**Background**

Builders of pumps, gearboxes, fans and conveyors need a small general-purpose drive that replaces any motor of its frame size without rework. The product is a totally enclosed, fan-cooled three-phase induction motor, with feet and a machined mounting face. We are a motor works with machining, winding, pressing and welding, and outside suppliers for castings, forgings, extrusions, mouldings, rubber and standard parts.

**Goals**

- 1.5 hp (1,119 W), continuous at 40 °C, service factor 1.15, at 1,725 rpm or more on 60 Hz.
- 230 or 460 V, chosen by the installer in the terminal box.
- Bear 30 N m torque peaks, 600 N side pull at mid-shaft and 400 N thrust either way. Bearings last 10,000 hours under both forces together.
- Bearings can be changed without disturbing the wiring.
- IP44. No opening near the fan wider than 8 mm.

**Constraints**

- 20,000 a year.
- At most 390 mm long, 200 mm wide, 250 mm high and 22 kg.
- NEMA 145TC shaft: 22.225 mm (+0/−0.013), tip 54 mm from the face, 3/16 in square key.
- Mounting face: pilot 114.3 mm (+0/−0.08), 3.2 to 4 mm high; four 3/8-16 holes on a 149.2 mm circle at 45°, taking 14 mm of bolt.
- Shaft height 88.9 mm (+0/−1.5). Foot holes 139.7 mm across, 101.6 and 127 mm along, the first 73 mm behind the face. The feet must also fit 56 and 56H patterns: 123.8 mm across, 76.2 and 127 mm along.
- Terminal box takes 1/2 or 3/4 in conduit, gives 6 in (152 mm) of free lead and has an earth terminal.

## Design

**What the loads come to**

At 1,750 rpm, 1,119 W is 1,119 / 183.3 = 6.1 N m. The 30 N m peak sizes the joints between stator, frame, rotor and load. Side pull acts 27 mm in front of the face. With bearing centres 19.5 and 246 mm behind it, the front bearing carries 600 × 273 / 226.5 = 723 N and the rear one 123 N.

**Short and wide, with the box on top**

Torque goes with bore squared times core length. A 95 mm bore needs 85 mm of core, and the motor comes out 351 mm long. A slimmer 75 mm bore would need 85 × (95/75)² = 136 mm, making the motor about 402 mm long, over the limit.

The terminal box reaches 133 mm from the axis. On the side it would make the motor 133 + 90 = 223 mm wide, so it goes on top, where the height is 222 mm.

**A rolled shell between two cast shields**

The frame is a rolled, seam-welded tube of 2.5 mm steel, 165 mm across and 190 mm long, about 1.9 kg before boring. A cast-iron frame with 5 mm walls would weigh about 3.6 kg, and iron shields would add over a kilogram more. That takes the 19.5 kg motor to about 22.5 kg.

The base is pressed from 3 mm S235 and welded on before boring, so weld distortion is cut away. The stator seat and front register are one cut, and the rear register is cut from that seat. This keeps the 0.35 mm air gap even. The shell is 2 mm thick at the stator and 1.8 mm at the registers.

The shields are die-cast A380, with 161.4 mm spigots. Four M5 through bolts clamp them to the shell. They lie on the same circle as the face holes, and 2 mm of metal separates the two blind holes. To carry 30 N m by friction at the 82 mm joint radius, each bolt needs 30,000 / (82 × 0.12 × 4) = 760 N of clamp.

**Making 1.5 hp**

The stator has 36 slots and 324 turns a phase of 0.9 mm wire. At 2.4 A that is 2.4 / 0.636 = 3.8 A/mm². With 0.75 T in the gap, a 4 mm tooth sees 0.75 × 8.29 / (4 × 0.97) = 1.6 T. Both cores are stamped from 0.5 mm M400-50A, and the rotor sheets come out of the stator's bore.

The cage is A356, cast by gravity through the rotor stack. This alloy conducts only 39% IACS, so it gets full 55 mm² bars and end rings of about 20 × 12 mm. The estimated rotor loss of about 31 W hot, out of some 1,160 W crossing the gap, gives 2.7% slip, or about 1,750 rpm.

The stator is pressed in with 0.09 mm of interference. Holding 30 N m takes only 30,000 / (0.12 × 2π × 80.5² × 85) = 0.07 MPa of contact pressure, and the fit gives 205,000 × 0.09 / 161 × 2 / 80.5 = 2.8 MPa. The rotor is shrunk on with 0.06 mm and needs about 2 MPa of the 150 MPa or so that this gives.

**Keeping the shaft where it belongs**

The shaft is C45, turned and ground. Its highest bending stress is at the 24.5 mm relief under the front bearing's rear edge: 27,100 N mm / 1,444 mm³ = 19 MPa. Even a notch factor of 4 makes it 76 MPa, against about 250 MPa for C45 in fatigue. Even a plain 22 mm shaft would bend only 27,900 × 226.5² / (16 × 205,000 × 11,500) = 0.04 mm between bearings, a ninth of the air gap. At 30 N m the key presses on its hub at 2,700 N / (35 × 2.36 mm) = 33 MPa, about a tenth of C45's yield.

A spring alone could hold the bearings endwise, but a 70 N wave washer gives way to 400 N of thrust. So the front 6205 is locked. A shoulder and a circlip hold its inner ring, and a 3 mm steel cap clamps its outer ring. The ring stands 0.2 mm proud of the hub, so the cap meets it first. Rearward thrust puts 200 N on each of the two M4 cap screws. The rear 6203 slides in its pocket as the shaft warms, and the wave washer takes up the play.

**Getting the heat out**

Losses are estimated at 180 W. The shell offers π × 0.165 × 0.19 = 0.098 m². At an assumed 30 W/m²K under the fan's air, it runs 180 / (0.098 × 30) = 61 K above ambient. At service factor, losses up to 1.15² times as high make that 81 K, or 121 °C. The winding is hotter, and its polyester slot film stands 130 °C, so its rise must be worked out; class F film or a finned shell may be needed.

The fan is moulded in glass-filled polypropylene, with nine straight blades that work in either rotation. A drawn 1.5 mm steel cover turns the air forward between ribs on the rear shield. The cover's radius is 90 mm and the shaft height only 88.9 mm, so its underside is flattened to stay 0.9 mm above the mounting surface. The grille slots are 6 mm wide.

**Wiring that stays with the stator**

Nine leads leave through the shell, not through a shield, so the rotor and both shields come away without touching them. Each phase has two halves, joined in series for 460 V or in parallel for 230 V. Lacing on the end turns takes any pull, and an EPDM grommet guards the shell's hole.

The box is folded from 1.5 mm steel with two knockouts. Drawn collars under the box and lid screws limit the 2.4 mm foam gaskets to 1.5 mm. All four box screws sit behind the stator core, because an M4 × 8 screw over the core would strike it. An M5 earth screw with a brass cup washer bears on bare shell metal.

**Processes and bought parts**

At 20,000 a year, dies pay for the shields, laminations, box, lid and fan cover. The shields need draft, even walls and 0.3 to 0.9 mm of stock on the turned fits. The box needs its knockouts clear of the folds, and the cover is pierced after drawing. The rear cage ring is fed only through the bars and must freeze first, so its seven fins leave room for chills between them.

Bearings, circlips, wave washer, key, screws, cup washer, splices and drive pins are bought.

**Order of assembly**

1. Weld the base to the shell, then drill, bore and paint.
2. Line and wind the stator, connect the leads, lace and varnish.
3. Press in the stator, feed the leads up through the shell and fit the grommet.
4. Cast the cage, shrink the rotor on the shaft, then grind its outside and balance it.
5. Add the cap, bearings, circlip and front shield, and draw up the cap.
6. Slide the rotor in, then fit the rear shield with its wave washer, the through bolts, fan and cover.
7. Fit the earth screw, gasket and box. Test, splice, then close the lid, paint the outer screw heads and add the plate, labels and key.

**Check against the brief**

- Output, 1,725 rpm, service factor and temperature: to be tested. The speed estimate is 1,750 rpm.
- Both voltages: met, by splicing nine leads.
- Torque peak: met at the press fit, shrink fit and key; the through bolts need at least 760 N each, and the base and its welds are to be tested.
- Side pull and thrust: met at the shaft; the cap screws, base and welds are to be tested.
- Bearing life: 10,000 hours met in fatigue by calculation; grease life at running temperature is still to be worked out. With rotor weight and spring force added, the front bearing sees 0.56 × 750 + 1.7 × 470 = 1,220 N. A 14 kN rating gives (14,000 / 1,220)³ = 1,510 million turns, about 14,000 hours. The rear bearing is loaded far less.
- Bearing change without disturbing the wiring: met.
- IP44: missed as drawn, as the 1 mm test wire enters the two 3 mm weep holes that drain condensate underneath. They need baffled drain plugs; the rest is to be tested.
- Openings near the fan: met, 6 mm of the 8 mm allowed, at the grille and at the cover's mouth.
- Size: met, 351 × 180 × 222 mm within 390 × 200 × 250 mm. Mass: met, 19.5 of 22 kg.
- Shaft, face and feet: met, with a 22.22 mm shaft, a 114.26 mm pilot 3.5 mm high, and face threads 17 mm deep. Slots beside the foot holes take the 56 patterns. The 88.9 mm shaft height is not secure: it is at the top of its band, and 0.9 mm lower the cover touches the floor. It must be drawn near 88.2 mm, with the cover's flat and the rib above it raised to suit.
- Box: met, with 155 mm of free lead, both conduit sizes and an earth terminal.
- Volume: the chosen processes suit it; line rates are to be proved.

Some points stay open. The A356 cage costs conductivity, and efficiency, about 86% on the estimated losses, is short of the 86.5% US minimum. Purer cage aluminium or better core steel must save about 6 W, and efficiency must be measured before sale where a minimum applies. The front end of the box and two corners of the lid have no screw, so the seals there rely on the stiffness of box and lid. If they leak under test, the lid needs two more screws and the box's front welded studs. The nameplate and labels are still blank and need their print before release.

design.py (build123d, millimetres) builds the pieces and their assembly, and ends with product, the parts list, where each made piece names the folder of its shop programs. Its other words: bodies: what moves as one, the first standing still; joins: how the copies of a body hold; joints: a tree, each at 0 in the pose drawn; order: each copy with the way it comes from, and how far; show: about six seconds of the product at work; stands: false if it is held, hung or bolted down; mounted: what a wall, door or bench holds; yearly: how many are made in a year; spec: the ratings, loads, sizes and flows of such a product; harnesses: wires and cables with their ends, holds and runs, cut to length. Part 1 of 2:

FILE: design.py
"""Three-phase TEFC induction motor, NEMA 145TC: 1.5 hp, four poles, rolled steel shell, C-face and base."""
from functools import cache
from math import asin, copysign, cos, degrees, radians, sin, sqrt, tan

from build123d import *

# Round pieces lie about z, with z = 0 on the C-face and x up; angles run from the top toward the nameplate.

# NEMA 145TC faces
AXIS_HEIGHT = 88.9
PILOT_D, PILOT_HIGH = 114.26, 3.5  # 4.500 -0.003 in
BOLT_R, BOLT_ANGLES = 149.225 / 2, (45, 135, 225, 315)
FACE_THREAD, FACE_PITCH, FACE_THREAD_DEEP = 9.525, 25.4 / 16, 17  # 3/8-16 UNC
SHAFT_D, SHAFT_TIP, SHAFT_SHOULDER = 22.22, 54, -3.2  # 0.875 -0.0005 in
KEY, KEYSEAT_FLOOR, KEYSEAT_LONG, KEYSEAT_ANGLE = 25.4 * 3 / 16, 8.45, 45, 218  # 3/16 in square key
KEYSEAT, KEY_LONG, KEY_FROM = 4.75, 35, 14  # the seat is cut to N9, so that the key is tapped in and stays
FOOT_Y, FOOT_HOLE = 69.85, 8.7
FOOT_HOLES = [-73 - d for d in (0, 101.6, 127)]  # 143T and 145T
FOOT_SLOTS, FOOT_SLOT_Y, FOOT_SLOT_LONG = [-85.7 - d for d in (0, 76.2, 127)], 62, 31  # 56 and 56H

# Shell and base
SHELL_R, SHELL_SHEET, SHELL_FRONT, SHELL_REAR = 82.5, 2.5, -42, -232
SEAT_R, SPIGOT_R, SPIGOT_LONG = 80.5, 80.7, 5  # spigots js6 in H7, drawn home by the bolts; the core passes the register clear
LEAD_HOLE, LEAD_Z = 20, -205
GROUND_Z, GROUND_D, GROUND_PITCH, CUP_D, CUP_SHEET, CUP_HIGH = -180, 5, 0.8, 13, 0.8, 3
DRAIN_D, DRAIN_ANGLE, DRAINS = 3, 185, (-53, -220)  # a weep hole in each end space, beside the seam
BASE_SHEET, BASE_SIZE, BASE_X, BASE_CORNER = 3, 165, -142, 10
BASE_NOTCH = (11, 72)  # at the rear: deep, wide
RIDGE_Y, RIDGE_SLOPE = 35, 24
GUSSET_X, GUSSET_HALF, GUSSET_Y, GUSSET_RAMP, GUSSET_FLANK = -124, 24, 73, 50, 60
DIMPLE_X, DIMPLE_Y, DIMPLE_R, DIMPLE_HIGH = -92, 41.5, 8, 1.2

# Shields
STOCK, WALL, CAST_RADIUS, BLEND, CHAMFER, RELIEF = 0.6, 4, 0.8, 0.5, 0.5, 0.25
HUB_R, HUB_FACE, RECESS_R, RECESS_DEEP = 30, -5, 54, -13
FRONT_RIBS, RIB_WIDE = (0, 45, 135, 180, 225, 315), 2
NICHE_ANGLE, NICHE_R, NICHE_SIZE, NICHE_FLOOR = 202.5, 49, (7, 8), -10
CLAMP_R, CLAMP_ANGLES, CLAMP_SEAT, CLAMP_BOSS = 31, (90, 270), -7.5, 4.6  # the two screws that lock the front bearing
CLAMP_LONG, CLAMP_HOLE, CLAMP_NIP = 25, 4.5, 0.2  # the outer ring stands out of its hub by the nip
CAP_SHEET, CAP_SIZE, CAP_CORNER, CAP_BORE, CAP_DISH, CAP_RISE = 3, (76, 60), 20, 34, 41, 1
FRONT_BEARING, FRONT_BEARING_Z = (25, 52, 15), -27  # 6205
FRONT_HUB_END = FRONT_BEARING_Z + CLAMP_NIP
REAR_BEARING, REAR_BEARING_Z, REAR_HUB_END = (17, 40, 12), -252, -237  # 6203
SHAFT_GAP, POCKET_PLAY, RELIEF_WIDE = 0.3, 0.02, 2
RIM_RIBS, RIM_RIB_R, LUG_WIDE = 12, 86, 11
REAR_FACE, RIM_RIB_LONG, LUG_WAIST, LUG_THREAD_DEEP, BOLT_SEAT_THICK = -259, 22, 8.6, 7.5, 8
LUG_PLAY, LUG_LEAD = 0.1, 2  # room for the cover, and its 30 degree lead-in
BOLT_D, BOLT_PITCH, BOLT_LONG, BOLT_HOLE, BOLT_BOSS_END, BOLT_THREAD_DEEP = 5, 0.8, 230, 5.5, -38, 12
WAVE_HIGH, WAVE_STRIP = 1.9, 0.5
WAVE_PRESS = 0.3  # the washer stands 3.55 high when free, and is drawn only this far into the bearing

# Stator
CONDUCTORS, WIRE, AMPS, LAMINATION = 54, 0.9, 2.4, 0.5  # conductors in a slot
CORE_FRONT, CORE_LONG, CORE_FIT, CORE_LEAD, BORE_R = -77, 85, 0.045, 2, 47.5
CORE_REAR = CORE_FRONT - CORE_LONG
REAR_BORE = [(SPIGOT_R + CHAMFER, 0), (SPIGOT_R, CHAMFER), (SPIGOT_R, SPIGOT_LONG + 1)]  # radius and depth
FRONT_BORE = [*REAR_BORE, (SEAT_R, SPIGOT_LONG + 1 + CORE_LEAD), (SEAT_R, SHELL_FRONT - CORE_REAR)]
SLOTS, TOOTH, SLOT_MOUTH, SLOT_FROM, SLOT_CENTRE = 36, 4, 2.6, 48.4, 61.5
LINER, CUFF, WEDGE, WEDGE_CENTRE, WEDGE_END = 0.25, 3, 0.35, 50.1, 53.5
TURNS_R, TURNS_LONG, TURNS_GAP, TURNS_CORNER = (50, 68), 23, 4, 6  # end turns
TURNS_REAR = CORE_REAR - TURNS_GAP - TURNS_LONG

# Rotor: 28 closed slots, skewed by one stator slot
AIR_GAP, BARS, SKEW = 0.35, 28, 10
ROTOR_R = BORE_R - AIR_GAP
BAR_ENDS = ((33, 1.3), (44.2, 2.5))  # centre and radius of each end of the bar's section
RING_R, RING_THICK, FINS, FIN_HIGH, FIN_THICK = (27, 46.9), 12, 7, 11, 5
ROTOR_BORE, ROTOR_FIT, BORE_STOCK, FRONT_LAND, REAR_LAND = 31, 0.06, 0.1, 32, 22
FRONT_JOURNAL, REAR_JOURNAL, REAR_LEAD = 25.007, 17.005, 16.8  # both k5; the rear bearing slides up to its seat
CENTRE_D = 4.5
CENTRE_DEEP = CENTRE_D / 2 / tan(radians(30))
BEARING_CLIP = dict(groove=23.9, slot=1.3, thick=1.2, back=3, lug=4.4, gap=4.2)  # DIN 471
FAN_CLIP = dict(groove=14.3, slot=1.1, thick=1, back=2.2, lug=3.6, gap=3.3)  # DIN 471

# Fan and cover
FAN_Z, FAN_R, FAN_HIGH, FAN_WALL, BLADES = -266, 72, 20, 2.4, 9
FAN_SEAT, FAN_FLAT, FAN_FIT, FAN_LAND, FAN_PLAY, SHAFT_END = 15, 6, 0.08, 12, 0.2, -289
COVER_R, COVER_MOUTH, COVER_END, COVER_CORNER = 90, -233, -297, 20
COVER_SHEET = 1.5
COVER_FLAT = 88  # keeps the cover above the feet
COVER_SCREWS = ((0, -248.5), (120, -248.5), (240, -243))  # the far one is staggered, so that the cover fits one way only
LUG_R = COVER_R - COVER_SHEET - LUG_PLAY
GRILLE_SLOT, GRILLE = 6, ((14, 25, 38), (28, 48, 63))  # rings of slots: count, from, to

# Conduit box, about its middle on the motor's axis
BOX_X, BOX_LONG, BOX_WIDE, BOX_TOP, BOX_SHEET, BOX_CORNER = -167.5, 120, 63, 126.5, 1.5, 4.2
FLANGE_ANGLE, FLANGE_EDGE, FLANGE_CORNER, NOTCHES = 28, 4.2, 6, (-42, 0, 42)
LIP, EAR, GASKET_WINDOW, LID_WINDOW = 7, (16, 15), (19, 104), (106, 30)
COLLAR, COLLAR_HOLE = 1.5, 6.5  # collars drawn under the screw heads pass the gaskets, take the load and set the squeeze
LANCE = 0.06  # a sheared line takes no metal away, and the paint seals it; drawn as a hairline
KNOCKOUTS, KNOCKOUT_Z, KNOCKOUT_LEAN, TIE = ((-38, 28.2), (6, 22.2)), 106, 2, 4  # 3/4 and 1/2 in conduit
LID_SIZE, LID_GASKET, LID_SCREWS = (121, 65), (124, 68), ((48, -22.5), (-48, 22.5))
FOAM, GASKET_ANGLE, GASKET_LONG = 2.4, 31.5, 126
FLANGE_R = SHELL_R + COLLAR
FLANGE_LONG = BOX_LONG - 2 * (BOX_CORNER + LANCE)
CORNER_FOOT = sqrt(FLANGE_R**2 - (BOX_WIDE / 2 - BOX_SHEET) ** 2)
SCREW_D, SCREW_PITCH, SCREW_LONG, SCREW_HOLE = 4, 0.7, 8, 4.6

# Wiring: the nine leads of a dual-voltage star, numbered to NEMA MG 1; each carries one half phase on either voltage
LEAD_WIRE, LEAD_D, BUNDLE_LAY, SLEEVE_WALL, SERVICE_FACTOR = "AWG18 XLPE 600 V 150 C", 2.8, 1.2, 0.3, 1.15
LEAD_COLOURS = dict(T1="blue", T2="white", T3="orange", T4="yellow", T5="black", T6="grey", T7="pink", T8="red", T9="brown")
NETS = {"L1": ["T1"], "L2": ["T2"], "L3": ["T3"], "T4-T7": ["T4", "T7"], "T5-T8": ["T5", "T8"], "T6-T9": ["T6", "T9"]}  # a splice each, for 460 V
LEAD_SIDES = {1: ("T1", "T2", "T4", "T3", "T5"), -1: ("T9", "T8", "T6", "T7")}  # down each side of the rear end turns, as their coil ends lie
LACING_FROM, LACING_PITCH = 35, 30  # degrees; each tie passes between two slots
JOINT_R, JOINT_LAG, JOINT_SLOPE = 64.5, 22, 20  # a joint lies so many degrees past its tie, and its lead rises at this slope
JOINT_RUN, LACED_RUN, SLEEVED_RUN, BOX_RUN, TAIL_RUN = 24, 31, 55, 75, 80  # free lengths; the last two leave 6 in for the installer
GROMMET_BORE, GROMMET_MOUTH, GROMMET_FIT, GROMMET_CROWN, GROMMET_HIGH = 9.8, 1, 0.2, 9.5, 4  # the bundle is 10.1 across
BUNDLE_BEND, BREAKOUT, FOLD_X = (-25, 17, 105), (12, 22, 104), 51  # in the box: along the far wall, clear of knockouts and ground screw
SPLICE_X, SPLICE_STACKS, SPLICE_PITCH, SPLICE_FLOOR = 14, ((-10, 95), (1, 89)), 12, 9  # the supply's three lie toward the knockouts

# Nameplate and labels: place along the shell, angle, size
PLATE_Z, PLATE_ANGLE, PLATE_SIZE, PLATE_CORNER = -169, 73.5, (108, 64), 4
PLATE_SHEET = 0.8
PIN_D, PIN_HOLE, PIN_SPREAD = 2.5, 2.8, 34
LARGE_LABEL, SMALL_LABEL, LABEL_FILM = (-89, 58.5, 76), (-91.5, 95, 13.5), 0.25

MOTOR = Plane((0, 0, AXIS_HEIGHT), x_dir=(0, 0, 1), z_dir=(1, 0, 0)).location
ROTOR = MOTOR * Rot(Z=KEYSEAT_ANGLE)
BOX = Pos(BOX_X, 0, AXIS_HEIGHT)
DOWN, UP = (Align.CENTER, Align.CENTER, Align.MAX), (Align.CENTER, Align.CENTER, Align.MIN)


def polar(r, angle):
    return r * cos(radians(angle)), r * sin(radians(angle))


def radial(r, angle, z):
    """A place on the cylinder of radius r: its z points outward, its x along the motor."""
    return Plane((*polar(r, angle), z), x_dir=(0, 0, 1), z_dir=(*polar(1, angle), 0)).location


def facing_rear(z):
    return Plane((0, 0, z), x_dir=(1, 0, 0), z_dir=(0, 0, -1))


def turned(points, radius=0):
    """A solid of revolution through (r, z) points, its corners rounded if a radius is given."""
    with BuildPart() as body:
        with BuildSketch(Plane.XZ) as section:
            Polygon(*points, align=None)
            if radius:
                fillet([v for v in section.vertices() if v.X > 0], radius)
        revolve(axis=Axis.Z)
    return body.part


def ring(inner, outer, z0, z1, radius=0):
    return turned([(inner, z0), (outer, z0), (outer, z1), (inner, z1)], radius)


def saddle(spread, long, thick, corner):
    """A rectangle with round corners that lies on the shell, spread degrees to each side of the top."""
    with BuildPart() as sheet:
        with BuildSketch(Plane.XZ.rotated((0, 0, -spread))):
            with Locations((SHELL_R + thick / 2, 0)):
                Rectangle(thick, long)
        revolve(axis=Axis.Z, revolution_arc=2 * spread)
        fillet(sheet.edges().sort_by(SortBy.LENGTH)[:4], corner)
    return sheet.part


BOX_SCREWS = [(side * FLANGE_ANGLE, BOX_X + x) for side in (1, -1) for x in NOTCHES[:2]]
GASKET_NOTCHES = list(zip(NOTCHES, (COLLAR_HOLE, COLLAR_HOLE, SCREW_HOLE)))
PIN_ANGLES = (PLATE_ANGLE - PIN_SPREAD, PLATE_ANGLE + PIN_SPREAD)


def make_shell():
    """Rolled and seam-welded underneath. Once the base is welded on, it is bored for the stator and the shields."""
    with BuildPart() as shell:
        add(ring(SHELL_R - SHELL_SHEET, SHELL_R, SHELL_REAR, SHELL_FRONT))
        for end, way, bore in ((SHELL_FRONT, -1, FRONT_BORE), (SHELL_REAR, 1, REAR_BORE)):
            add(turned([(r, end + way * deep) for r, deep in ((0, 0), *bore, (0, bore[-1][1]))]), mode=Mode.SUBTRACT)
        with Locations(radial(SHELL_R, 0, LEAD_Z)):
            Hole(LEAD_HOLE / 2, 6)
        with Locations(radial(SHELL_R, 0, GROUND_Z)):
            Hole(GROUND_D / 2, 4)
        with Locations(*[radial(SHELL_R, DRAIN_ANGLE, z) for z in DRAINS]):
            Hole(DRAIN_D / 2, 4)
        with Locations(*[radial(SHELL_R, a, z) for a, z in BOX_SCREWS]):
            Hole(SCREW_D / 2, 4)
        with Locations(*[radial(SHELL_R, a, PLATE_Z) for a in PIN_ANGLES]):
            Hole(PIN_D / 2, 4)
    return shell.part


@cache
def base_form(drop):
    """All that lies under the base's top face (drop = 0) or under its underside (drop = the sheet)."""
    foot, size = BASE_SHEET - drop, BASE_SIZE + 40

    def roof(half, slope, high):
        half -= drop * tan(radians(slope / 2))
        run = tan(radians(90 - slope))
        return [(-half - 5 * run, foot - 5), (half + 5 * run, foot - 5), (half - high * run, foot + high), (-half + high * run, foot + high)]

    with BuildPart() as gusset:
        with BuildSketch(Plane.YZ.offset(GUSSET_X)):
            Polygon(*roof(GUSSET_Y, GUSSET_RAMP, 28), align=None)
        extrude(amount=size, both=True)
        with BuildSketch(Plane.XZ):
            with Locations((GUSSET_X, 0)):
                Polygon(*roof(GUSSET_HALF, GUSSET_FLANK, 28), align=None)
        extrude(amount=size, both=True, mode=Mode.INTERSECT)
        fillet([e for e in gusset.edges() if e.bounding_box().size.Z > 1], 9 - drop)
    with BuildPart() as form:
        with BuildSketch(Plane.YZ.offset(BASE_X)) as section:
            Polygon(*roof(RIDGE_Y, RIDGE_SLOPE, 12), align=None)
            with Locations((0, foot)):
                Rectangle(size, foot + 20, align=(Align.CENTER, Align.MAX))
            fillet([v for v in section.vertices() if abs(v.Y - foot) < 0.01 and abs(v.X) < GUSSET_Y], 14 + drop)
        extrude(amount=size / 2, both=True)
        add(gusset.part)
        fillet(form.edges(Select.NEW), 4 + drop)
        with Locations(Location((BASE_X, 0, AXIS_HEIGHT), (0, 90, 0))):
            Cylinder(SHELL_R + drop, 2 * size, mode=Mode.SUBTRACT)  # the cradle
        fillet([e for e in form.edges(Select.NEW) if abs(e.center().X - BASE_X) < size / 2 - 1], 7 - drop)
        with Locations(*[(DIMPLE_X, side * DIMPLE_Y, BASE_SHEET + DIMPLE_HIGH - DIMPLE_R) for side in (1, -1)]):
            Sphere(DIMPLE_R - drop, rotation=(-90, 0, 0))
    return form.part


def base_outline():
    with BuildSketch() as outline:
        with Locations((BASE_X, 0)):
            Rectangle(BASE_SIZE, BASE_SIZE)
        with Locations((BASE_X - BASE_SIZE / 2, 0)):
            Rectangle(2 * BASE_NOTCH[0], BASE_NOTCH[1], mode=Mode.SUBTRACT)
        fillet([v for v in outline.vertices() if abs(v.Y) > FOOT_Y], BASE_CORNER)
        fillet([v for v in outline.vertices() if abs(v.Y) < FOOT_Y], BASE_NOTCH[0] / 2 - 0.5)
    return outline.sketch


def make_base():
    with BuildPart() as base:
        with BuildSketch(Plane.XY.offset(-1)):
            add(base_outline())
            with Locations(*[(x, side * FOOT_Y) for x in FOOT_HOLES for side in (1, -1)]):
                Circle(FOOT_HOLE / 2, mode=Mode.SUBTRACT)
            with Locations(*[(x, side * FOOT_SLOT_Y) for x in FOOT_SLOTS for side in (1, -1)]):
                SlotOverall(FOOT_SLOT_LONG, FOOT_HOLE, rotation=90, mode=Mode.SUBTRACT)
        extrude(amount=40)
        add(base_form(0), mode=Mode.INTERSECT)
        add(base_form(BASE_SHEET), mode=Mode.SUBTRACT)
    return base.part


def pocket(bearing):
    return (bearing[1] + POCKET_PLAY) / 2


def front_casting():
    """As die-cast: stock on face, pilot, spigot and pocket, the shaft hole still shut."""
    joint, end, hub_end = SHELL_FRONT - STOCK, SHELL_FRONT - SPIGOT_LONG - STOCK, FRONT_HUB_END - STOCK
    pilot, top, seat = PILOT_D / 2 + STOCK, PILOT_HIGH + STOCK, FRONT_BEARING_Z + FRONT_BEARING[2] - STOCK
    floor, bore = HUB_FACE - 0.7, pocket(FRONT_BEARING) - 0.3
    with BuildPart() as ribs:
        with BuildSketch(Plane.XY.offset(HUB_FACE - 0.4)):
            with Locations(*[Location(polar((HUB_R + RECESS_R) / 2, a), a) for a in FRONT_RIBS]):
                Rectangle(RECESS_R - HUB_R + 2, RIB_WIDE)
        extrude(amount=RECESS_DEEP - HUB_FACE - 1, taper=-10)
        add(turned([(HUB_R - 1, 0), (RECESS_R + 1, 0), (RECESS_R + 1, floor - 1), (HUB_R - 1, RECESS_DEEP - 2)]), mode=Mode.INTERSECT)
    with BuildPart() as bosses:
        for r, z in ((9, -FACE_THREAD_DEEP - 7), (5.8, BOLT_BOSS_END)):
            with BuildSketch(facing_rear(-WALL)):
                with PolarLocations(BOLT_R + r, 4, BOLT_ANGLES[0]):
                    SlotCenterToCenter(2 * r, 2 * r)
            extrude(amount=-WALL - z, taper=1.5)
        Cylinder(SEAT_R - 1, -2 * SHELL_FRONT + 20, mode=Mode.INTERSECT)
    with BuildPart() as casting:
        add(turned([(0, HUB_FACE), (HUB_R, HUB_FACE), (HUB_R + 0.8, RECESS_DEEP), (RECESS_R - 0.8, floor), (RECESS_R, top),
                    (pilot, top), (pilot + 0.2, STOCK), (SHELL_R - 0.3, STOCK), (SHELL_R + 0.4, joint),
                    (SPIGOT_R + STOCK, joint), (SPIGOT_R + 0.4, end), (SHELL_R - WALL, end), (SHELL_R - WALL - 1, -5),
                    (RECESS_R + 4, -5), (RECESS_R + 3, floor - 3), (HUB_R + 2.5, RECESS_DEEP - WALL), (HUB_R + 1.8, hub_end),
                    (bore, hub_end), (bore - 0.6, seat), (bore - 4, seat), (bore - 4.3, HUB_FACE - WALL), (0, HUB_FACE - WALL)], CAST_RADIUS))
        add(bosses.part)
        fillet(casting.edges(Select.NEW), BLEND)
        add(ribs.part)
        fillet([e for e in casting.edges(Select.NEW) if e.length > 15], BLEND)
        niche = Location(polar(NICHE_R, NICHE_ANGLE), NICHE_ANGLE)
        with BuildSketch(Plane.XY.offset(NICHE_FLOOR - 3)):
            with Locations(niche):
                RectangleRounded(NICHE_SIZE[0] + 5, NICHE_SIZE[1] + 5, 3)  # the wall behind the niche
        extrude(amount=3.5, taper=-3)
        with BuildSketch(Plane.XY.offset(NICHE_FLOOR)):
            with Locations(niche):
                RectangleRounded(*NICHE_SIZE, 1)
        extrude(amount=5, taper=-4, mode=Mode.SUBTRACT)
        with Locations(*[(*polar(CLAMP_R, a), CLAMP_SEAT) for a in CLAMP_ANGLES]):
            web, end = RECESS_DEEP - 1 - CLAMP_SEAT, hub_end - CLAMP_SEAT
            add(turned([(0, 0), (CLAMP_BOSS, 0), (CLAMP_BOSS + 0.4, web), (CLAMP_BOSS, end), (0, end)]))
            Cone(CLAMP_BOSS - 0.2, CLAMP_BOSS + 0.2, WALL, align=UP, mode=Mode.SUBTRACT)  # room for the head
            for z, lead in ((0, -end / 2 - 1), (end, end / 2 + 1)):
                add(turned([(0, z), (2, z), (1.5, z - lead), (0, z - lead)]), mode=Mode.SUBTRACT)  # cored from both ends
        with Locations(*[(*polar(BOLT_R, a), STOCK) for a in BOLT_ANGLES]):
            Cone(3, 3.7, FACE_THREAD_DEEP + 2, align=DOWN, mode=Mode.SUBTRACT)  # cored leads for the tapped holes
        with Locations(*[(*polar(BOLT_R, a), BOLT_BOSS_END) for a in BOLT_ANGLES]):
            Cone(1.9, 1.4, BOLT_THREAD_DEEP, align=UP, mode=Mode.SUBTRACT)
    return casting.part


def spigot_cut(z, way):
    """What the lathe takes off a shield's rim: a shoulder at z and a chamfered spigot that points that way."""
    end = z + way * SPIGOT_LONG
    return turned([(95, z), (SPIGOT_R, z), (SPIGOT_R, end - way * CHAMFER), (SPIGOT_R - CHAMFER, end), (76, end), (76, end + way), (95, end + way)])


def blind_hole(thread, deep, pitch):
    """A tapped hole down from z = 0: its thread, the drilled run-out and the drill's point."""
    core, drilled = (thread - pitch) / 2, deep + 2 * pitch
    return turned([(0, 1), (thread / 2, 1), (thread / 2, -deep), (core, -deep), (core, -drilled), (0, -drilled - core * tan(radians(20)))])


def make_front_shield():
    pilot, bore, hole = PILOT_D / 2, pocket(FRONT_BEARING), FRONT_BEARING[0] / 2 + SHAFT_GAP
    seat = FRONT_BEARING_Z + FRONT_BEARING[2]
    with BuildPart() as shield:
        add(front_casting())
        add(turned([(95, 0), (pilot, 0), (pilot, PILOT_HIGH - CHAMFER), (pilot - CHAMFER, PILOT_HIGH), (50, PILOT_HIGH), (50, 9), (95, 9)]), mode=Mode.SUBTRACT)
        add(spigot_cut(SHELL_FRONT, -1), mode=Mode.SUBTRACT)
        add(turned([(0, 0), (hole, 0), (hole, seat), (bore, seat), (bore, FRONT_HUB_END + CHAMFER), (bore + CHAMFER, FRONT_HUB_END),
                    (40, FRONT_HUB_END), (40, SHELL_FRONT), (0, SHELL_FRONT)]), mode=Mode.SUBTRACT)
        add(ring(hole, bore + RELIEF, seat - RELIEF_WIDE, seat), mode=Mode.SUBTRACT)
        with Locations(*[(*polar(CLAMP_R, a), CLAMP_SEAT) for a in CLAMP_ANGLES]):
            Hole(CLAMP_HOLE / 2, CLAMP_LONG)
        with PolarLocations(BOLT_R, 4, BOLT_ANGLES[0]):
            add(blind_hole(FACE_THREAD, FACE_THREAD_DEEP, FACE_PITCH), mode=Mode.SUBTRACT)
        with Locations(*[Location((*polar(BOLT_R, a), BOLT_BOSS_END), (180, 0, 0)) for a in BOLT_ANGLES]):
            add(blind_hole(BOLT_D, BOLT_THREAD_DEEP, BOLT_PITCH), mode=Mode.SUBTRACT)
    return shield.part


def make_bearing_cap():
    """Clamps the front outer ring into its pocket. Dished clear of the inner ring; z runs from the bearing toward the rotor."""
    top = CAP_DISH / 2
    with BuildPart() as cap:
        with BuildSketch():
            RectangleRounded(*CAP_SIZE, CAP_CORNER)
        extrude(amount=CAP_SHEET)
        with Locations((0, 0, CAP_SHEET)):
            Cone(top + CAP_RISE, top, CAP_RISE, align=UP)
        Cone(top + CAP_RISE, top, CAP_RISE, align=UP, mode=Mode.SUBTRACT)
        Hole(CAP_BORE / 2)
        with PolarLocations(CLAMP_R, len(CLAMP_ANGLES)):
            Hole(SCREW_D / 2)
    return cap.part


def rear_casting():
    """As die-cast: air guide ribs and three cover lugs round the rim, the shaft hole still shut."""
    joint, end, hub_end = SHELL_REAR + STOCK, SHELL_REAR + SPIGOT_LONG + STOCK, REAR_HUB_END + STOCK
    web, seat, bore = REAR_FACE + 3.5, REAR_BEARING_Z - WAVE_HIGH + STOCK, pocket(REAR_BEARING) - 0.3
    with BuildPart() as casting:
        add(turned([(0, REAR_FACE), (SHELL_R - 0.2, REAR_FACE), (SHELL_R + 0.4, joint), (SPIGOT_R + STOCK, joint), (SPIGOT_R + 0.4, end),
                    (SHELL_R - WALL, end), (SHELL_R - WALL - 0.7, web), (bore + 5.2, web), (bore + 4.5, hub_end), (bore, hub_end),
                    (bore - 0.5, seat), (bore - 3.7, seat), (bore - 3.9, web), (0, web)], CAST_RADIUS))
        with BuildSketch(Plane.XY.offset(web - 1)):
            with PolarLocations((bore + 2 + SEAT_R - 1) / 2, 8, 22.5):
                Rectangle(SEAT_R - 1 - bore - 2, 3.5)  # stiffening ribs
        extrude(amount=10, taper=3)
        fillet(casting.edges(Select.NEW), BLEND)
        lugs = len(COVER_SCREWS), LUG_R + STOCK
        for count, reach, wide, long in ((RIM_RIBS, RIM_RIB_R, WALL, RIM_RIB_LONG), (*lugs, LUG_WIDE, WALL), (*lugs, LUG_WAIST, RIM_RIB_LONG)):
            with BuildSketch(facing_rear(joint)):
                with PolarLocations((SEAT_R + reach) / 2, count):
                    RectangleRounded(reach - SEAT_R, wide, 1.2)
            extrude(amount=long, taper=1)
        with BuildSketch(Plane.XY.offset(REAR_FACE + 1)):
            with PolarLocations(BOLT_R + 0.5, 4, BOLT_ANGLES[0]):
                SlotCenterToCenter(1, 2 * BOLT_HOLE)  # bosses under the bolt heads
        extrude(amount=BOLT_SEAT_THICK - 1, taper=3)
        lead, run = joint - RIM_RIB_LONG + LUG_LEAD, 1.5 * LUG_LEAD
        rise = run * tan(radians(30))
        add(turned([(LUG_R - rise, lead - run), (95, lead - run), (LUG_R + rise, lead + run)]), mode=Mode.SUBTRACT)  # the cover's lead-in
    return casting.part


def make_rear_shield():
    bore, hole, seat = pocket(REAR_BEARING), REAR_BEARING[0] / 2 + SHAFT_GAP, REAR_BEARING_Z - WAVE_HIGH
    with BuildPart() as shield:
        add(rear_casting())
        add(spigot_cut(SHELL_REAR, 1), mode=Mode.SUBTRACT)
        add(ring(LUG_R, 95, REAR_FACE, SHELL_REAR), mode=Mode.SUBTRACT)
        add(turned([(0, REAR_FACE), (hole, REAR_FACE), (hole, seat), (bore, seat), (bore, REAR_HUB_END - CHAMFER), (bore + CHAMFER, REAR_HUB_END),
                    (40, REAR_HUB_END), (40, SHELL_REAR), (0, SHELL_REAR)]), mode=Mode.SUBTRACT)
        with Locations(*[(*polar(BOLT_R, a), REAR_FACE) for a in BOLT_ANGLES]):
            Hole(BOLT_HOLE / 2, BOLT_SEAT_THICK + 1)
        with Locations(*[radial(LUG_R, a, z) for a, z in COVER_SCREWS]):
            add(blind_hole(SCREW_D, LUG_THREAD_DEEP, SCREW_PITCH), mode=Mode.SUBTRACT)  # blind, so that the motor stays shut
    return shield.part


HALF_PITCH = 180 / SLOTS


def slot_radius(inset, centre=SLOT_CENTRE):
    return centre * sin(radians(HALF_PITCH)) - TOOTH / 2 - inset


def slot_half(x, inset):
    return x * tan(radians(HALF_PITCH)) - (TOOTH / 2 + inset) / cos(radians(HALF_PITCH))


def slot_section(start, inset=0, centre=SLOT_CENTRE):
    """The room along x between two parallel-sided teeth: cut square at start, and round about centre."""
    r = slot_radius(inset, centre)
    x, y = polar(r, 90 + HALF_PITCH)
    with BuildSketch() as slot:
        with BuildLine():
            Polyline((centre + x, y), (start, slot_half(start, inset)), (start, -slot_half(start, inset)), (centre + x, -y))
            ThreePointArc((centre + x, -y), (centre + copysign(r, centre - start), 0), (centre + x, y))
        make_face()
    return slot.sketch


def make_stator_core(stock=0):
    with BuildPart() as core:
        with BuildSketch(Plane.XY.offset(CORE_REAR)):
            Circle(SEAT_R + CORE_FIT + stock)
            Circle(BORE_R, mode=Mode.SUBTRACT)
            with PolarLocations(0, SLOTS):
                add(slot_section(SLOT_FROM), mode=Mode.SUBTRACT)
            with PolarLocations(SLOT_FROM, SLOTS):
                Rectangle(4, SLOT_MOUTH, mode=Mode.SUBTRACT)
            with PolarLocations(BOLT_R, 4, BOLT_ANGLES[0]):
                Circle(BOLT_HOLE / 2 + 0.5, mode=Mode.SUBTRACT)
        extrude(amount=CORE_LONG)
    return core.part


def film_channel(start, inset, thick, centre):
    with BuildPart() as film:
        with BuildSketch(Plane.XY.offset(CORE_REAR - CUFF)):
            add(slot_section(start, inset, centre))
            add(slot_section(start, inset + thick, centre), mode=Mode.SUBTRACT)
        extrude(amount=CORE_LONG + 2 * CUFF)
    return film.part


def make_slot_liner():
    return film_channel(SLOT_FROM, 0, LINER, SLOT_CENTRE)


def make_slot_wedge():
    """Shuts the slot's mouth; its legs lap inside the liner, so that no wire sees iron."""
    return film_channel(WEDGE_END, LINER, WEDGE, WEDGE_CENTRE)


def make_winding():
    # Only the room that the three phases, their star point, lacing and phase papers fill
    reach = TURNS_GAP + TURNS_LONG / 2
    with BuildPart() as winding:
        with BuildSketch(Plane.XY.offset(CORE_REAR - reach)):
            with PolarLocations(0, SLOTS):
                add(slot_section(WEDGE_END, LINER) + slot_section(WEDGE_END + 1, LINER + WEDGE, WEDGE_CENTRE))
        extrude(amount=CORE_LONG + 2 * reach)
        for z in (CORE_FRONT + TURNS_GAP, TURNS_REAR):
            add(ring(*TURNS_R, z, z + TURNS_LONG, TURNS_CORNER))
    return winding.part


@cache
def rotor_bars():
    (x0, r0), (x1, r1) = BAR_ENDS
    lean = 90 + degrees(asin((r1 - r0) / (x1 - x0)))
    (u0, v0), (u1, v1) = polar(r0, lean), polar(r1, lean)
    with BuildSketch() as section:
        with BuildLine():
            Line((x0 + u0, v0), (x1 + u1, v1))
            ThreePointArc((x1 + u1, v1), (x1 + r1, 0), (x1 + u1, -v1))
            Line((x1 + u1, -v1), (x0 + u0, -v0))
            ThreePointArc((x0 + u0, -v0), (x0 - r0, 0), (x0 + u0, v0))
        make_face()
    with BuildPart() as bars:
        with Locations((0, 0, CORE_REAR)), PolarLocations(0, BARS):
            add(Solid.extrude_linear_with_rotation(section.face(), (0, 0, 0), (0, 0, CORE_LONG), SKEW))
    return bars.part


def make_rotor_core(stamped=False):
    """As stamped and cast it is the whole centre of the stator's sheets; the air gap is cut last, on the shaft."""
    inner, outer = (ROTOR_BORE / 2 - BORE_STOCK, BORE_R) if stamped else (ROTOR_BORE / 2, ROTOR_R)
    with BuildPart() as core:
        add(ring(inner, outer, CORE_REAR, CORE_FRONT))
        add(rotor_bars(), mode=Mode.SUBTRACT)
    return core.part


def end_rings():
    """Both rings, with their stirring fins. Balance weights are crimped on the fins."""
    inner, outer = RING_R
    middle = (inner + outer) / 2
    with BuildPart() as end:
        add(turned([(inner, 0), (outer, 0), (outer - 0.4, RING_THICK), (inner + 0.5, RING_THICK)]))
        fillet(end.edges().group_by(Axis.Z)[-1], CAST_RADIUS)
        with BuildSketch(Plane.XY.offset(RING_THICK)):
            with PolarLocations(middle, FINS):
                SlotOverall(outer - inner - 4, FIN_THICK)
        extrude(amount=FIN_HIGH, taper=2)
        fillet(end.edges(Select.LAST).group_by(Axis.Z)[0], BLEND)
    return [Pos(Z=CORE_FRONT) * end.part, Location((0, 0, CORE_REAR), (180, 0, 0)) * end.part]


def make_cage():
    """Bars and end rings, cast through the core in one shot."""
    with BuildPart() as cage:
        add([rotor_bars(), *end_rings()])
    return cage.part


def shaft_steps():
    """Diameter, and where it ends, from the drive end back."""
    return [(SHAFT_D, SHAFT_SHOULDER), (FRONT_JOURNAL, FRONT_BEARING_Z), (FRONT_LAND, CORE_FRONT),
            (ROTOR_BORE + ROTOR_FIT, CORE_REAR), (REAR_LAND, REAR_BEARING_Z + REAR_BEARING[2]),
            (REAR_JOURNAL, REAR_BEARING_Z), (REAR_LEAD, FAN_Z), (FAN_SEAT, SHAFT_END)]


def shaft_grooves():
    """Circlip grooves and shoulder reliefs, from the drive end back: diameter, from, to."""
    front, rear, fan, wide = FRONT_BEARING_Z + FRONT_BEARING[2], REAR_BEARING_Z + REAR_BEARING[2], FAN_Z - FAN_HIGH - FAN_PLAY, FAN_CLIP["slot"]
    return [(BEARING_CLIP["groove"], front, front + BEARING_CLIP["slot"]), (FRONT_BEARING[0] - 2 * RELIEF, FRONT_BEARING_Z, FRONT_BEARING_Z + wide),
            (ROTOR_BORE - 2 * RELIEF, CORE_FRONT - wide, CORE_FRONT), (REAR_BEARING[0] - 2 * RELIEF, rear - wide, rear),
            (FAN_SEAT - 2 * RELIEF, FAN_Z - wide, FAN_Z), (FAN_CLIP["groove"], fan - wide, fan)]


def make_shaft():
    outline, start = [(0, SHAFT_TIP)], SHAFT_TIP
    for d, end in shaft_steps():
        outline += [(d / 2, start), (d / 2, end)]
        start = end
    with BuildPart() as shaft:
        add(turned([*outline, (0, SHAFT_END)]))
        rims = {round(level[0].center().Z, 1): level.sort_by(SortBy.RADIUS)[-1] for level in shaft.edges().filter_by(GeomType.CIRCLE).group_by(Axis.Z)}
        chamfer([rims[z] for z in (SHAFT_TIP, SHAFT_SHOULDER, CORE_REAR, SHAFT_END)], CHAMFER)
        for d, z0, z1 in shaft_grooves():
            add(ring(d / 2, ROTOR_BORE, z0, z1), mode=Mode.SUBTRACT)
        with Locations(Pos(Z=SHAFT_TIP), Location((0, 0, SHAFT_END), (180, 0, 0))):
            Cone(0, CENTRE_D / 2, CENTRE_DEEP, align=DOWN, mode=Mode.SUBTRACT)
        with BuildSketch(Plane((KEYSEAT_FLOOR, 0, SHAFT_TIP), x_dir=(0, 0, 1), z_dir=(1, 0, 0))):
            SlotOverall(2 * KEYSEAT_LONG, KEYSEAT)
        extrude(amount=KEY, mode=Mode.SUBTRACT)
        with Locations((FAN_FLAT + 2, 0, FAN_Z)):
            Box(4, FAN_SEAT, FAN_Z - SHAFT_END, align=DOWN, mode=Mode.SUBTRACT)  # the flat that drives the fan
    return shaft.part


def make_fan():
    """Straight blades on a back disc, for either rotation; z runs from the disc toward the grille."""
    hub = FAN_SEAT / 2 + FAN_WALL + 0.6
    with BuildPart() as fan:
        with BuildSketch():
            Circle(FAN_R)
        extrude(amount=FAN_WALL, taper=2)
        with BuildSketch(Plane.XY.offset(FAN_WALL)):
            with PolarLocations((hub - 1 + FAN_R - 1) / 2, BLADES, 180 / BLADES):
                Rectangle(FAN_R - hub, 2)
        extrude(amount=FAN_HIGH - FAN_WALL, taper=1)
        fillet(fan.edges(Select.LAST).group_by(Axis.Z)[0], FAN_WALL / 4)
        with Locations((0, 0, FAN_HIGH)):
            Cone(24, 44, FAN_HIGH / 2, align=DOWN, mode=Mode.SUBTRACT)  # the eye
        Cone(hub, hub - 0.4, FAN_HIGH, align=UP)
        fillet([e for e in fan.edges(Select.NEW) if e.center().Z > 1], BLEND)
        with BuildSketch(Plane.XY.offset(FAN_HIGH / 2)):
            Circle((FAN_SEAT - FAN_FIT) / 2)
            with Locations((FAN_FLAT + 2, 0)):
                Rectangle(4, FAN_SEAT, mode=Mode.SUBTRACT)
        land = extrude(amount=FAN_LAND / 2, both=True, mode=Mode.SUBTRACT)
        for end in land.faces().filter_by(Plane.XY):
            extrude(end, amount=FAN_HIGH / 2, taper=-0.6, mode=Mode.SUBTRACT)  # the flat drives over the hub's whole length
        chamfer(fan.faces().sort_by(Axis.Z)[0].inner_wires()[0].edges(), CHAMFER)  # lead-in
    return fan.part


def cover_form(inset, mouth=COVER_MOUTH):
    """The cover as a solid: its outside (inset = 0) or its inside (inset = the sheet)."""
    with BuildPart() as form:
        with BuildSketch(Plane.XY.offset(mouth)) as section:
            Circle(COVER_R - inset)
            with Locations((-COVER_FLAT + inset - 5, 0)):
                Rectangle(10, COVER_R, mode=Mode.SUBTRACT)
            fillet(section.vertices().group_by(Axis.X)[0], 2 * COVER_CORNER - inset)
        extrude(amount=COVER_END + inset - mouth)
        fillet(form.edges().group_by(Axis.Z)[0], COVER_CORNER - inset)
    return form.part


def make_fan_cover():
    with BuildPart() as cover:
        add(cover_form(0))
        add(cover_form(COVER_SHEET), mode=Mode.SUBTRACT)
        with BuildSketch(Plane.XY.offset(COVER_END)):
            for count, inner, outer in GRILLE:
                with PolarLocations((inner + outer) / 2, count):
                    SlotCenterToCenter(outer - inner, GRILLE_SLOT)
        extrude(amount=COVER_SHEET, mode=Mode.SUBTRACT)
        with Locations(*[radial(COVER_R, a, z) for a, z in COVER_SCREWS]):
            Hole(SCREW_HOLE / 2, 3)
    return cover.part


def flange_bend():
    """The centre (y, z) of the bend between a long wall and its flange; every flange and lip of the box is folded to a radius of one sheet."""
    y = BOX_WIDE / 2 + BOX_SHEET
    return y, (FLANGE_R + 2 * BOX_SHEET - y * sin(radians(FLANGE_ANGLE))) / cos(radians(FLANGE_ANGLE))


def collar(hole):
    """Drawn down out of a sheet whose top face is z = 0, round a screw's hole."""
    return ring(hole / 2, (hole + BOX_SHEET) / 2, -BOX_SHEET - COLLAR, 0)


def slug(d):
    """A knockout: sheared round but for one tie, and pressed a little into its tight hole. A tap folds it in, and it twists off."""
    hinge = sqrt(d**2 - TIE**2) / 2
    face = [(d, 0), (hinge, 0), (-d, -(d + hinge) * tan(radians(KNOCKOUT_LEAN)))]
    with BuildPart() as disc:
        with BuildSketch(Plane.XZ):
            Polygon(*face, *[(x, z - BOX_SHEET) for x, z in face[::-1]], align=None)
        extrude(amount=d, both=True)
        with BuildSketch():
            Circle(d / 2 - LANCE)
            with Locations((hinge, 0)):
                Rectangle(TIE, TIE)
        extrude(amount=d, both=True, mode=Mode.INTERSECT)
    return disc.part


def make_conduit_box():
    """One strip folded round and welded in the rear wall, with lips for the lid and notched flanges for the shell."""
    t, side = BOX_SHEET, BOX_WIDE / 2
    bend_y, bend_z = flange_bend()
    seat = Plane((0, *polar(FLANGE_R, 90 - FLANGE_ANGLE)), x_dir=(1, 0, 0), z_dir=(0, *polar(1, 90 - FLANGE_ANGLE)))
    root = seat.to_local_coords(Vector(0, bend_y, bend_z)).Y
    screw = LID_SCREWS[1]
    with BuildPart() as folds:
        for y, z, start, arc in ((bend_y, bend_z, 180, 90 - FLANGE_ANGLE), (side - 2 * t, BOX_TOP - 2 * t, 0, 90)):
            with BuildSketch(Plane.YZ):
                with BuildLine():
                    CenterArc((y, z), 1.5 * t, start, arc)
                trace(line_width=t)
            extrude(amount=FLANGE_LONG / 2, both=True)
        with BuildSketch(seat) as flange:
            with Locations((0, (root + FLANGE_EDGE) / 2)):
                Rectangle(FLANGE_LONG, FLANGE_EDGE - root)
            fillet(flange.vertices().group_by(Axis.Y)[-1], FLANGE_CORNER)
        extrude(amount=t)
        with BuildSketch(Plane.XY.offset(BOX_TOP - t)) as lip:
            x, root = FLANGE_LONG / 2, side - 2 * t
            Polygon((-x, root), (-x, side - EAR[1]), (EAR[0] - x, side - EAR[1]), (EAR[0] - x, side - LIP), (x, side - LIP), (x, root), align=None)
            fillet([v for v in lip.vertices() if v.Y < root - 1], 2)
        extrude(amount=t)
        with Locations((*screw, BOX_TOP)):
            Hole(SCREW_D / 2, t)
            add(collar(SCREW_D))  # tapped
    with BuildPart() as box:
        with BuildSketch(Plane.XY.offset(CORNER_FOOT)):
            RectangleRounded(BOX_LONG, BOX_WIDE, BOX_CORNER)
            RectangleRounded(BOX_LONG - 2 * t, BOX_WIDE - 2 * t, BOX_CORNER - t, mode=Mode.SUBTRACT)
        extrude(amount=BOX_TOP - CORNER_FOOT)
        Cylinder(FLANGE_R, BOX_LONG, rotation=(0, 90, 0), mode=Mode.SUBTRACT)
        for z, way in ((bend_z, DOWN), (BOX_TOP - 2 * t, UP)):
            with Locations((0, 0, z)):
                Box(BOX_LONG - 2 * BOX_CORNER, BOX_WIDE, 2 * t, align=way, mode=Mode.SUBTRACT)  # room for the folds
        with PolarLocations(0, 2):
            add(folds.part)
        for way in (1, -1):
            flange = BOX.inverse() * MOTOR * radial(FLANGE_R + t, way * FLANGE_ANGLE, BOX_X)
            with Locations(flange):
                with Locations(*[(x, 0) for x in NOTCHES[:2]]):
                    Hole(SCREW_HOLE / 2, t)
                    add(collar(SCREW_HOLE))
            with BuildSketch(flange):
                with Locations((NOTCHES[2], -way * FLANGE_EDGE)):
                    SlotCenterToCenter(2 * FLANGE_EDGE, SCREW_HOLE, rotation=90)
            extrude(amount=-t, mode=Mode.SUBTRACT)
        for x, d in KNOCKOUTS:
            with Locations(Location((x, -side, KNOCKOUT_Z), (90, 0, 0))):
                Hole(d / 2, t)
                add(slug(d))
    return box.part


def make_lid():
    with BuildPart() as lid:
        with BuildSketch():
            RectangleRounded(*LID_SIZE, BOX_CORNER)
            with Locations(*LID_SCREWS):
                Circle(SCREW_HOLE / 2, mode=Mode.SUBTRACT)
        extrude(amount=BOX_SHEET)
        with Locations(*[(x, y, BOX_SHEET) for x, y in LID_SCREWS]):
            add(collar(SCREW_HOLE))
    return lid.part


def make_lid_gasket():
    with BuildPart() as gasket:
        with BuildSketch():
            RectangleRounded(*LID_GASKET, BOX_CORNER)
            RectangleRounded(*LID_WINDOW, BOX_CORNER, mode=Mode.SUBTRACT)
            with Locations(*LID_SCREWS):
                Circle(COLLAR_HOLE / 2, mode=Mode.SUBTRACT)
        extrude(amount=FOAM)
    return gasket.part


def make_box_gasket():
    with BuildPart() as gasket:
        add(saddle(GASKET_ANGLE, GASKET_LONG, FOAM, FLANGE_CORNER))
        add(saddle(*GASKET_WINDOW, FOAM, FLANGE_CORNER), mode=Mode.SUBTRACT)
        for side in (1, -1):
            with BuildSketch(Plane(radial(SHELL_R, side * FLANGE_ANGLE, 0))):
                for x, wide in GASKET_NOTCHES:
                    with Locations((x, -side * FLANGE_EDGE)):
                        SlotCenterToCenter(2 * FLANGE_EDGE, wide, rotation=90)
            extrude(amount=2 * FOAM, both=True, mode=Mode.SUBTRACT)
    return gasket.part


def make_grommet():
    """Slides down over the nine leads and snaps into the shell: it grips them, and keeps them off the hole's edge."""
    waist = LEAD_HOLE / 2 + GROMMET_FIT
    with BuildPart() as grommet:
        add(turned([(0, GROMMET_HIGH), (GROMMET_CROWN, GROMMET_HIGH), (12, 2), (12.5, 0), (waist, 0), (waist, -3), (12, -3),
                    (10.5, -5), (8, -5), (7.7, -1), (0, -1)]))
        Hole(GROMMET_BORE / 2)
        fillet(grommet.edges(Select.LAST).filter_by(GeomType.CIRCLE), GROMMET_MOUTH)
    return grommet.part


def make_nameplate():
    with BuildPart() as plate:
        add(saddle(degrees(PLATE_SIZE[0] / 2 / (SHELL_R + PLATE_SHEET / 2)), PLATE_SIZE[1], PLATE_SHEET, PLATE_CORNER))
        with Locations(*[radial(SHELL_R, side * PIN_SPREAD, 0) for side in (1, -1)]):
            Hole(PIN_HOLE / 2, 2)
    return plate.part


def label(d):
    with BuildPart() as film:
        with BuildSketch(Plane.YZ):
            with BuildLine():
                Spline([(SHELL_R * sin(u / SHELL_R), v) for u, v in (polar(d / 2, a) for a in range(0, 360, 15))], periodic=True)
            make_face()
        extrude(amount=2 * SHELL_R, dir=(1, 0, 0))
        add(ring(SHELL_R, SHELL_R + LABEL_FILM, -d, d), mode=Mode.INTERSECT)
    return film.part


def make_large_label():
    return label(LARGE_LABEL[2])


def make_small_label():
    return label(SMALL_LABEL[2])

# Bought parts

def bearing_ring(bearing, outer):
    # Shielded and greased for life; shields and balls are drawn as part of the outer ring
    bore, outside, wide = bearing
    split, pitch, shield = ((bore + share * (outside - bore)) / 2 for share in (0.32, 0.5, 0.68))
    ball = 0.15 * (outside - bore)
    with BuildPart() as race:
        if outer:
            add(turned([(outside / 2, 0), (outside / 2, wide), (shield, wide), (shield, wide - 0.3), (split + 0.05, wide - 0.3),
                        (split + 0.05, 0.3), (shield, 0.3), (shield, 0)]))
        else:
            add(ring(bore / 2, split, 0, wide))
        with Locations((0, 0, wide / 2)):
            Torus(pitch, ball if outer else ball + 0.05, mode=Mode.ADD if outer else Mode.SUBTRACT)
    return race.part


def shaft_circlip(size):
    inner, across = size["groove"] / 2, (size["gap"] + size["lug"]) / 2
    with BuildPart() as clip:
        with BuildSketch():
            with Locations((0, 0.2 * size["back"])):
                Circle(inner + 0.8 * size["back"])
            with Locations((0, -inner)):
                Rectangle(size["gap"] + 2 * size["lug"], 2 * size["lug"])
            Circle(inner + size["lug"], mode=Mode.INTERSECT)
            Circle(inner, mode=Mode.SUBTRACT)
            Rectangle(size["gap"], 2 * inner, align=(Align.CENTER, Align.MAX), mode=Mode.SUBTRACT)
            with Locations(*[(side * across, -sqrt((inner + size["lug"] / 2) ** 2 - across**2)) for side in (1, -1)]):
                Circle(0.85, mode=Mode.SUBTRACT)
        extrude(amount=size["thick"])
    return clip.part


def make_wave_washer():
    wave = (WAVE_HIGH + WAVE_PRESS - WAVE_STRIP) / 2
    rims = [Edge.make_spline([(*polar(d / 2, a), wave + wave * cos(radians(3 * a))) for a in range(0, 360, 10)], periodic=True) for d in (33.2, 39.6)]
    with BuildPart() as washer:
        extrude(Face.make_surface_from_curves(*rims), amount=WAVE_STRIP, dir=(0, 0, 1))
    return washer.part


def hex_screw(d, long, flats):
    """Hex washer head with a cross recess."""
    with BuildPart() as screw:
        Cylinder(d / 2, long, align=DOWN)
        Cylinder(0.62 * flats, 0.2 * d, align=UP)
        with BuildSketch():
            RegularPolygon(flats / 2, 6, major_radius=False)
        extrude(amount=0.9 * d)
        with BuildSketch(Plane.XY.offset(0.9 * d)):
            Rectangle(d, 0.2 * d)
            Rectangle(0.2 * d, d)
        extrude(amount=-0.5 * d, mode=Mode.SUBTRACT)
    return screw.part


def make_drive_pin():
    with BuildPart() as pin:
        with BuildSketch(Plane.XZ):
            with BuildLine():
                TangentArc((0, 1.5), (2.2, 0), tangent=(1, 0))
                Polyline((2.2, 0), (PIN_D / 2, 0), (PIN_D / 2, -4.25), (0.95, -5), (0, -5), (0, 1.5))
            make_face()
        revolve(axis=Axis.Z)
    return pin.part


def make_clamp_screw():
    """ISO 7045 pan head."""
    with BuildPart() as screw:
        with BuildSketch(Plane.XZ):
            with BuildLine():
                TangentArc((0, 3.1), (4, 1.4), tangent=(1, 0))
                Polyline((4, 1.4), (4, 0), (SCREW_D / 2, 0), (SCREW_D / 2, -CLAMP_LONG), (0, -CLAMP_LONG), (0, 3.1))
            make_face()
        revolve(axis=Axis.Z)
        with Locations((0, 0, 1.2)), PolarLocations(0, 2, angular_range=180):
            Box(SCREW_D, 0.2 * SCREW_D, 2, align=UP, mode=Mode.SUBTRACT)
    return screw.part


def make_cup_washer():
    """A flat seat for the earth wire; the rim keeps its loop under the screw's head, and has a gate each side."""
    with BuildPart() as cup:
        add(ring(GROUND_D / 2 + 0.15, CUP_D / 2, 0, CUP_HIGH))
        with Locations((0, 0, CUP_SHEET)):
            Cylinder(CUP_D / 2 - CUP_SHEET, CUP_HIGH, align=UP, mode=Mode.SUBTRACT)
            Box(CUP_D, 4.5, CUP_HIGH, align=UP, mode=Mode.SUBTRACT)
    return cup.part


def make_splice():
    # The steel spring that bites the stripped ends is drawn as part of the cap
    return turned([(0, 0), (3, 0), (4, 11), (5.5, 14), (5.5, 21.5), (4.5, 21.5), (4.5, 14), (2, SPLICE_FLOOR), (0, SPLICE_FLOOR)])


def make_key():
    with BuildPart() as key:
        with Locations((KEYSEAT_FLOOR + KEY / 2, 0, KEY_FROM)):
            Box(KEY, KEY, KEY_LONG, align=UP)
    return key.part


LID_Z = BOX_TOP + COLLAR
SPLICES = [BOX * Location((SPLICE_X, y, z + i * SPLICE_PITCH), (0, 90, 0)) for y, z in SPLICE_STACKS for i in range(3)]

if __name__ == "__main__":
    liner, wedge, splice, pin = make_slot_liner(), make_slot_wedge(), make_splice(), make_drive_pin()
    screw, bolt, clamp = hex_screw(SCREW_D, SCREW_LONG, 7), hex_screw(BOLT_D, BOLT_LONG, 8), make_clamp_screw()
    slots = [MOTOR * Rot(Z=2 * HALF_PITCH * i) for i in range(SLOTS)]
    assembly = Compound(children=[
        MOTOR * make_shell(),  # Shell-1
        make_base(),  # Base-1
        MOTOR * make_stator_core(),  # Stator core-1
        *[place * liner for place in slots],  # Slot liner
        *[place * wedge for place in slots],  # Slot wedge
        MOTOR * make_winding(),  # Winding-1
        MOTOR * make_front_shield(),  # Front shield-1
        MOTOR * make_rear_shield(),  # Rear shield-1
        *[MOTOR * Location((*polar(BOLT_R, a), REAR_FACE), (180, 0, 0)) * bolt for a in BOLT_ANGLES],  # Through bolt
        ROTOR * make_shaft(),  # Shaft-1
        ROTOR * make_rotor_core(),  # Rotor core-1
        ROTOR * make_cage(),  # Cage-1
        ROTOR * make_key(),  # Key-1
        MOTOR * Pos(Z=FRONT_BEARING_Z) * bearing_ring(FRONT_BEARING, False),  # Front bearing inner ring-1
        MOTOR * Pos(Z=FRONT_BEARING_Z) * bearing_ring(FRONT_BEARING, True),  # Front bearing outer ring-1
        MOTOR * Pos(Z=REAR_BEARING_Z) * bearing_ring(REAR_BEARING, False),  # Rear bearing inner ring-1
        MOTOR * Pos(Z=REAR_BEARING_Z) * bearing_ring(REAR_BEARING, True),  # Rear bearing outer ring-1
        MOTOR * Location((0, 0, FRONT_BEARING_Z), (180, 0, CLAMP_ANGLES[0])) * make_bearing_cap(),  # Bearing cap-1
        *[MOTOR * Pos(*polar(CLAMP_R, a), CLAMP_SEAT) * clamp for a in CLAMP_ANGLES],  # Clamp screw
        ROTOR * Pos(Z=FRONT_BEARING_Z + FRONT_BEARING[2]) * shaft_circlip(BEARING_CLIP),  # Bearing circlip-1
        MOTOR * Pos(Z=REAR_BEARING_Z - WAVE_HIGH) * make_wave_washer(),  # Wave washer-1
        ROTOR * Location((0, 0, FAN_Z), (180, 0, 0)) * make_fan(),  # Fan-1
        ROTOR * Location((0, 0, FAN_Z - FAN_HIGH - FAN_PLAY - FAN_CLIP["thick"]), (0, 0, 90)) * shaft_circlip(FAN_CLIP),  # Fan circlip-1
        MOTOR * make_fan_cover(),  # Fan cover-1
        *[MOTOR * radial(COVER_R, a, z) * screw for a, z in COVER_SCREWS],  # Cover screw
        MOTOR * radial(SHELL_R, 0, LEAD_Z) * make_grommet(),  # Grommet-1
        MOTOR * radial(SHELL_R, 0, GROUND_Z) * make_cup_washer(),  # Cup washer-1
        MOTOR * radial(SHELL_R + CUP_SHEET, 0, GROUND_Z) * hex_screw(GROUND_D, SCREW_LONG, 8),  # Ground screw-1
        MOTOR * Pos(Z=BOX_X) * make_box_gasket(),  # Box gasket-1
        BOX * make_conduit_box(),  # Conduit box-1
        *[MOTOR * radial(FLANGE_R + BOX_SHEET, a, z) * screw for a, z in BOX_SCREWS],  # Box screw
        *[place * splice for place in SPLICES],  # Splice
        BOX * Pos(Z=LID_Z - FOAM) * make_lid_gasket(),  # Lid gasket-1
        BOX * Pos(Z=LID_Z) * make_lid(),  # Lid-1
        *[BOX * Pos(x, y, LID_Z + BOX_SHEET) * screw for x, y in LID_SCREWS],  # Lid screw
        MOTOR * Location((0, 0, PLATE_Z), (0, 0, PLATE_ANGLE)) * make_nameplate(),  # Nameplate-1
        *[MOTOR * radial(SHELL_R + PLATE_SHEET, a, PLATE_Z) * pin for a in PIN_ANGLES],  # Drive pin
        MOTOR * Location((0, 0, LARGE_LABEL[0]), (0, 0, LARGE_LABEL[1])) * make_large_label(),  # Large label-1
        MOTOR * Location((0, 0, SMALL_LABEL[0]), (0, 0, SMALL_LABEL[1])) * make_small_label(),  # Small label-1
    ])

BLUE, GASKET = "#14295a paint", "#26365c rubber"


def copies(name, count):
    return [f"{name}-{i + 1}" for i in range(count)]


def made(folder, material, finish, **more):
    return {"folder": folder, "material": material, "finish": finish, **more}


def bought(name, material, finish, grams, **more):
    return {"bought": name, "material": material, "finish": finish, "grams": grams, **more}


def bought_screw(d, pitch, long, finish, grams, threaded=None, kind="serrated under the head"):
    thread = {"male": True, "d": d, "pitch": pitch, "from": [0, 0, (threaded or long) - long], "to": [0, 0, -long]}
    return bought(f"hex washer head screw M{d} x {long}, cross recess, {kind}", "mild steel", finish, grams, threads=[thread])


def put(names, way=None, travel=None, **more):
    step = {"put": names if isinstance(names, list) else [names], **more}
    return {**step, "from": way, "travel": travel} if way else step


def outward(angle):
    return [0, -sin(radians(angle)), cos(radians(angle))]


def about_axis(r, angle, z):
    """A point of the standing motor, by its radius, its angle from the top and its place along the axis."""
    up, side = polar(r, angle)
    return [z, -side, AXIS_HEIGHT + up]


def coil_joint(angle, side):
    """Just past its tie, a lead is welded to its coil end; a glass sleeve is slid over the joint."""
    way = Vector(outward(angle - side * 90)) + Vector(REAR) * tan(radians(JOINT_SLOPE))
    return {"on": "Winding-1", "by": "weld", "at": about_axis(JOINT_R, angle + side * JOINT_LAG, TURNS_REAR), "out": list(way)}
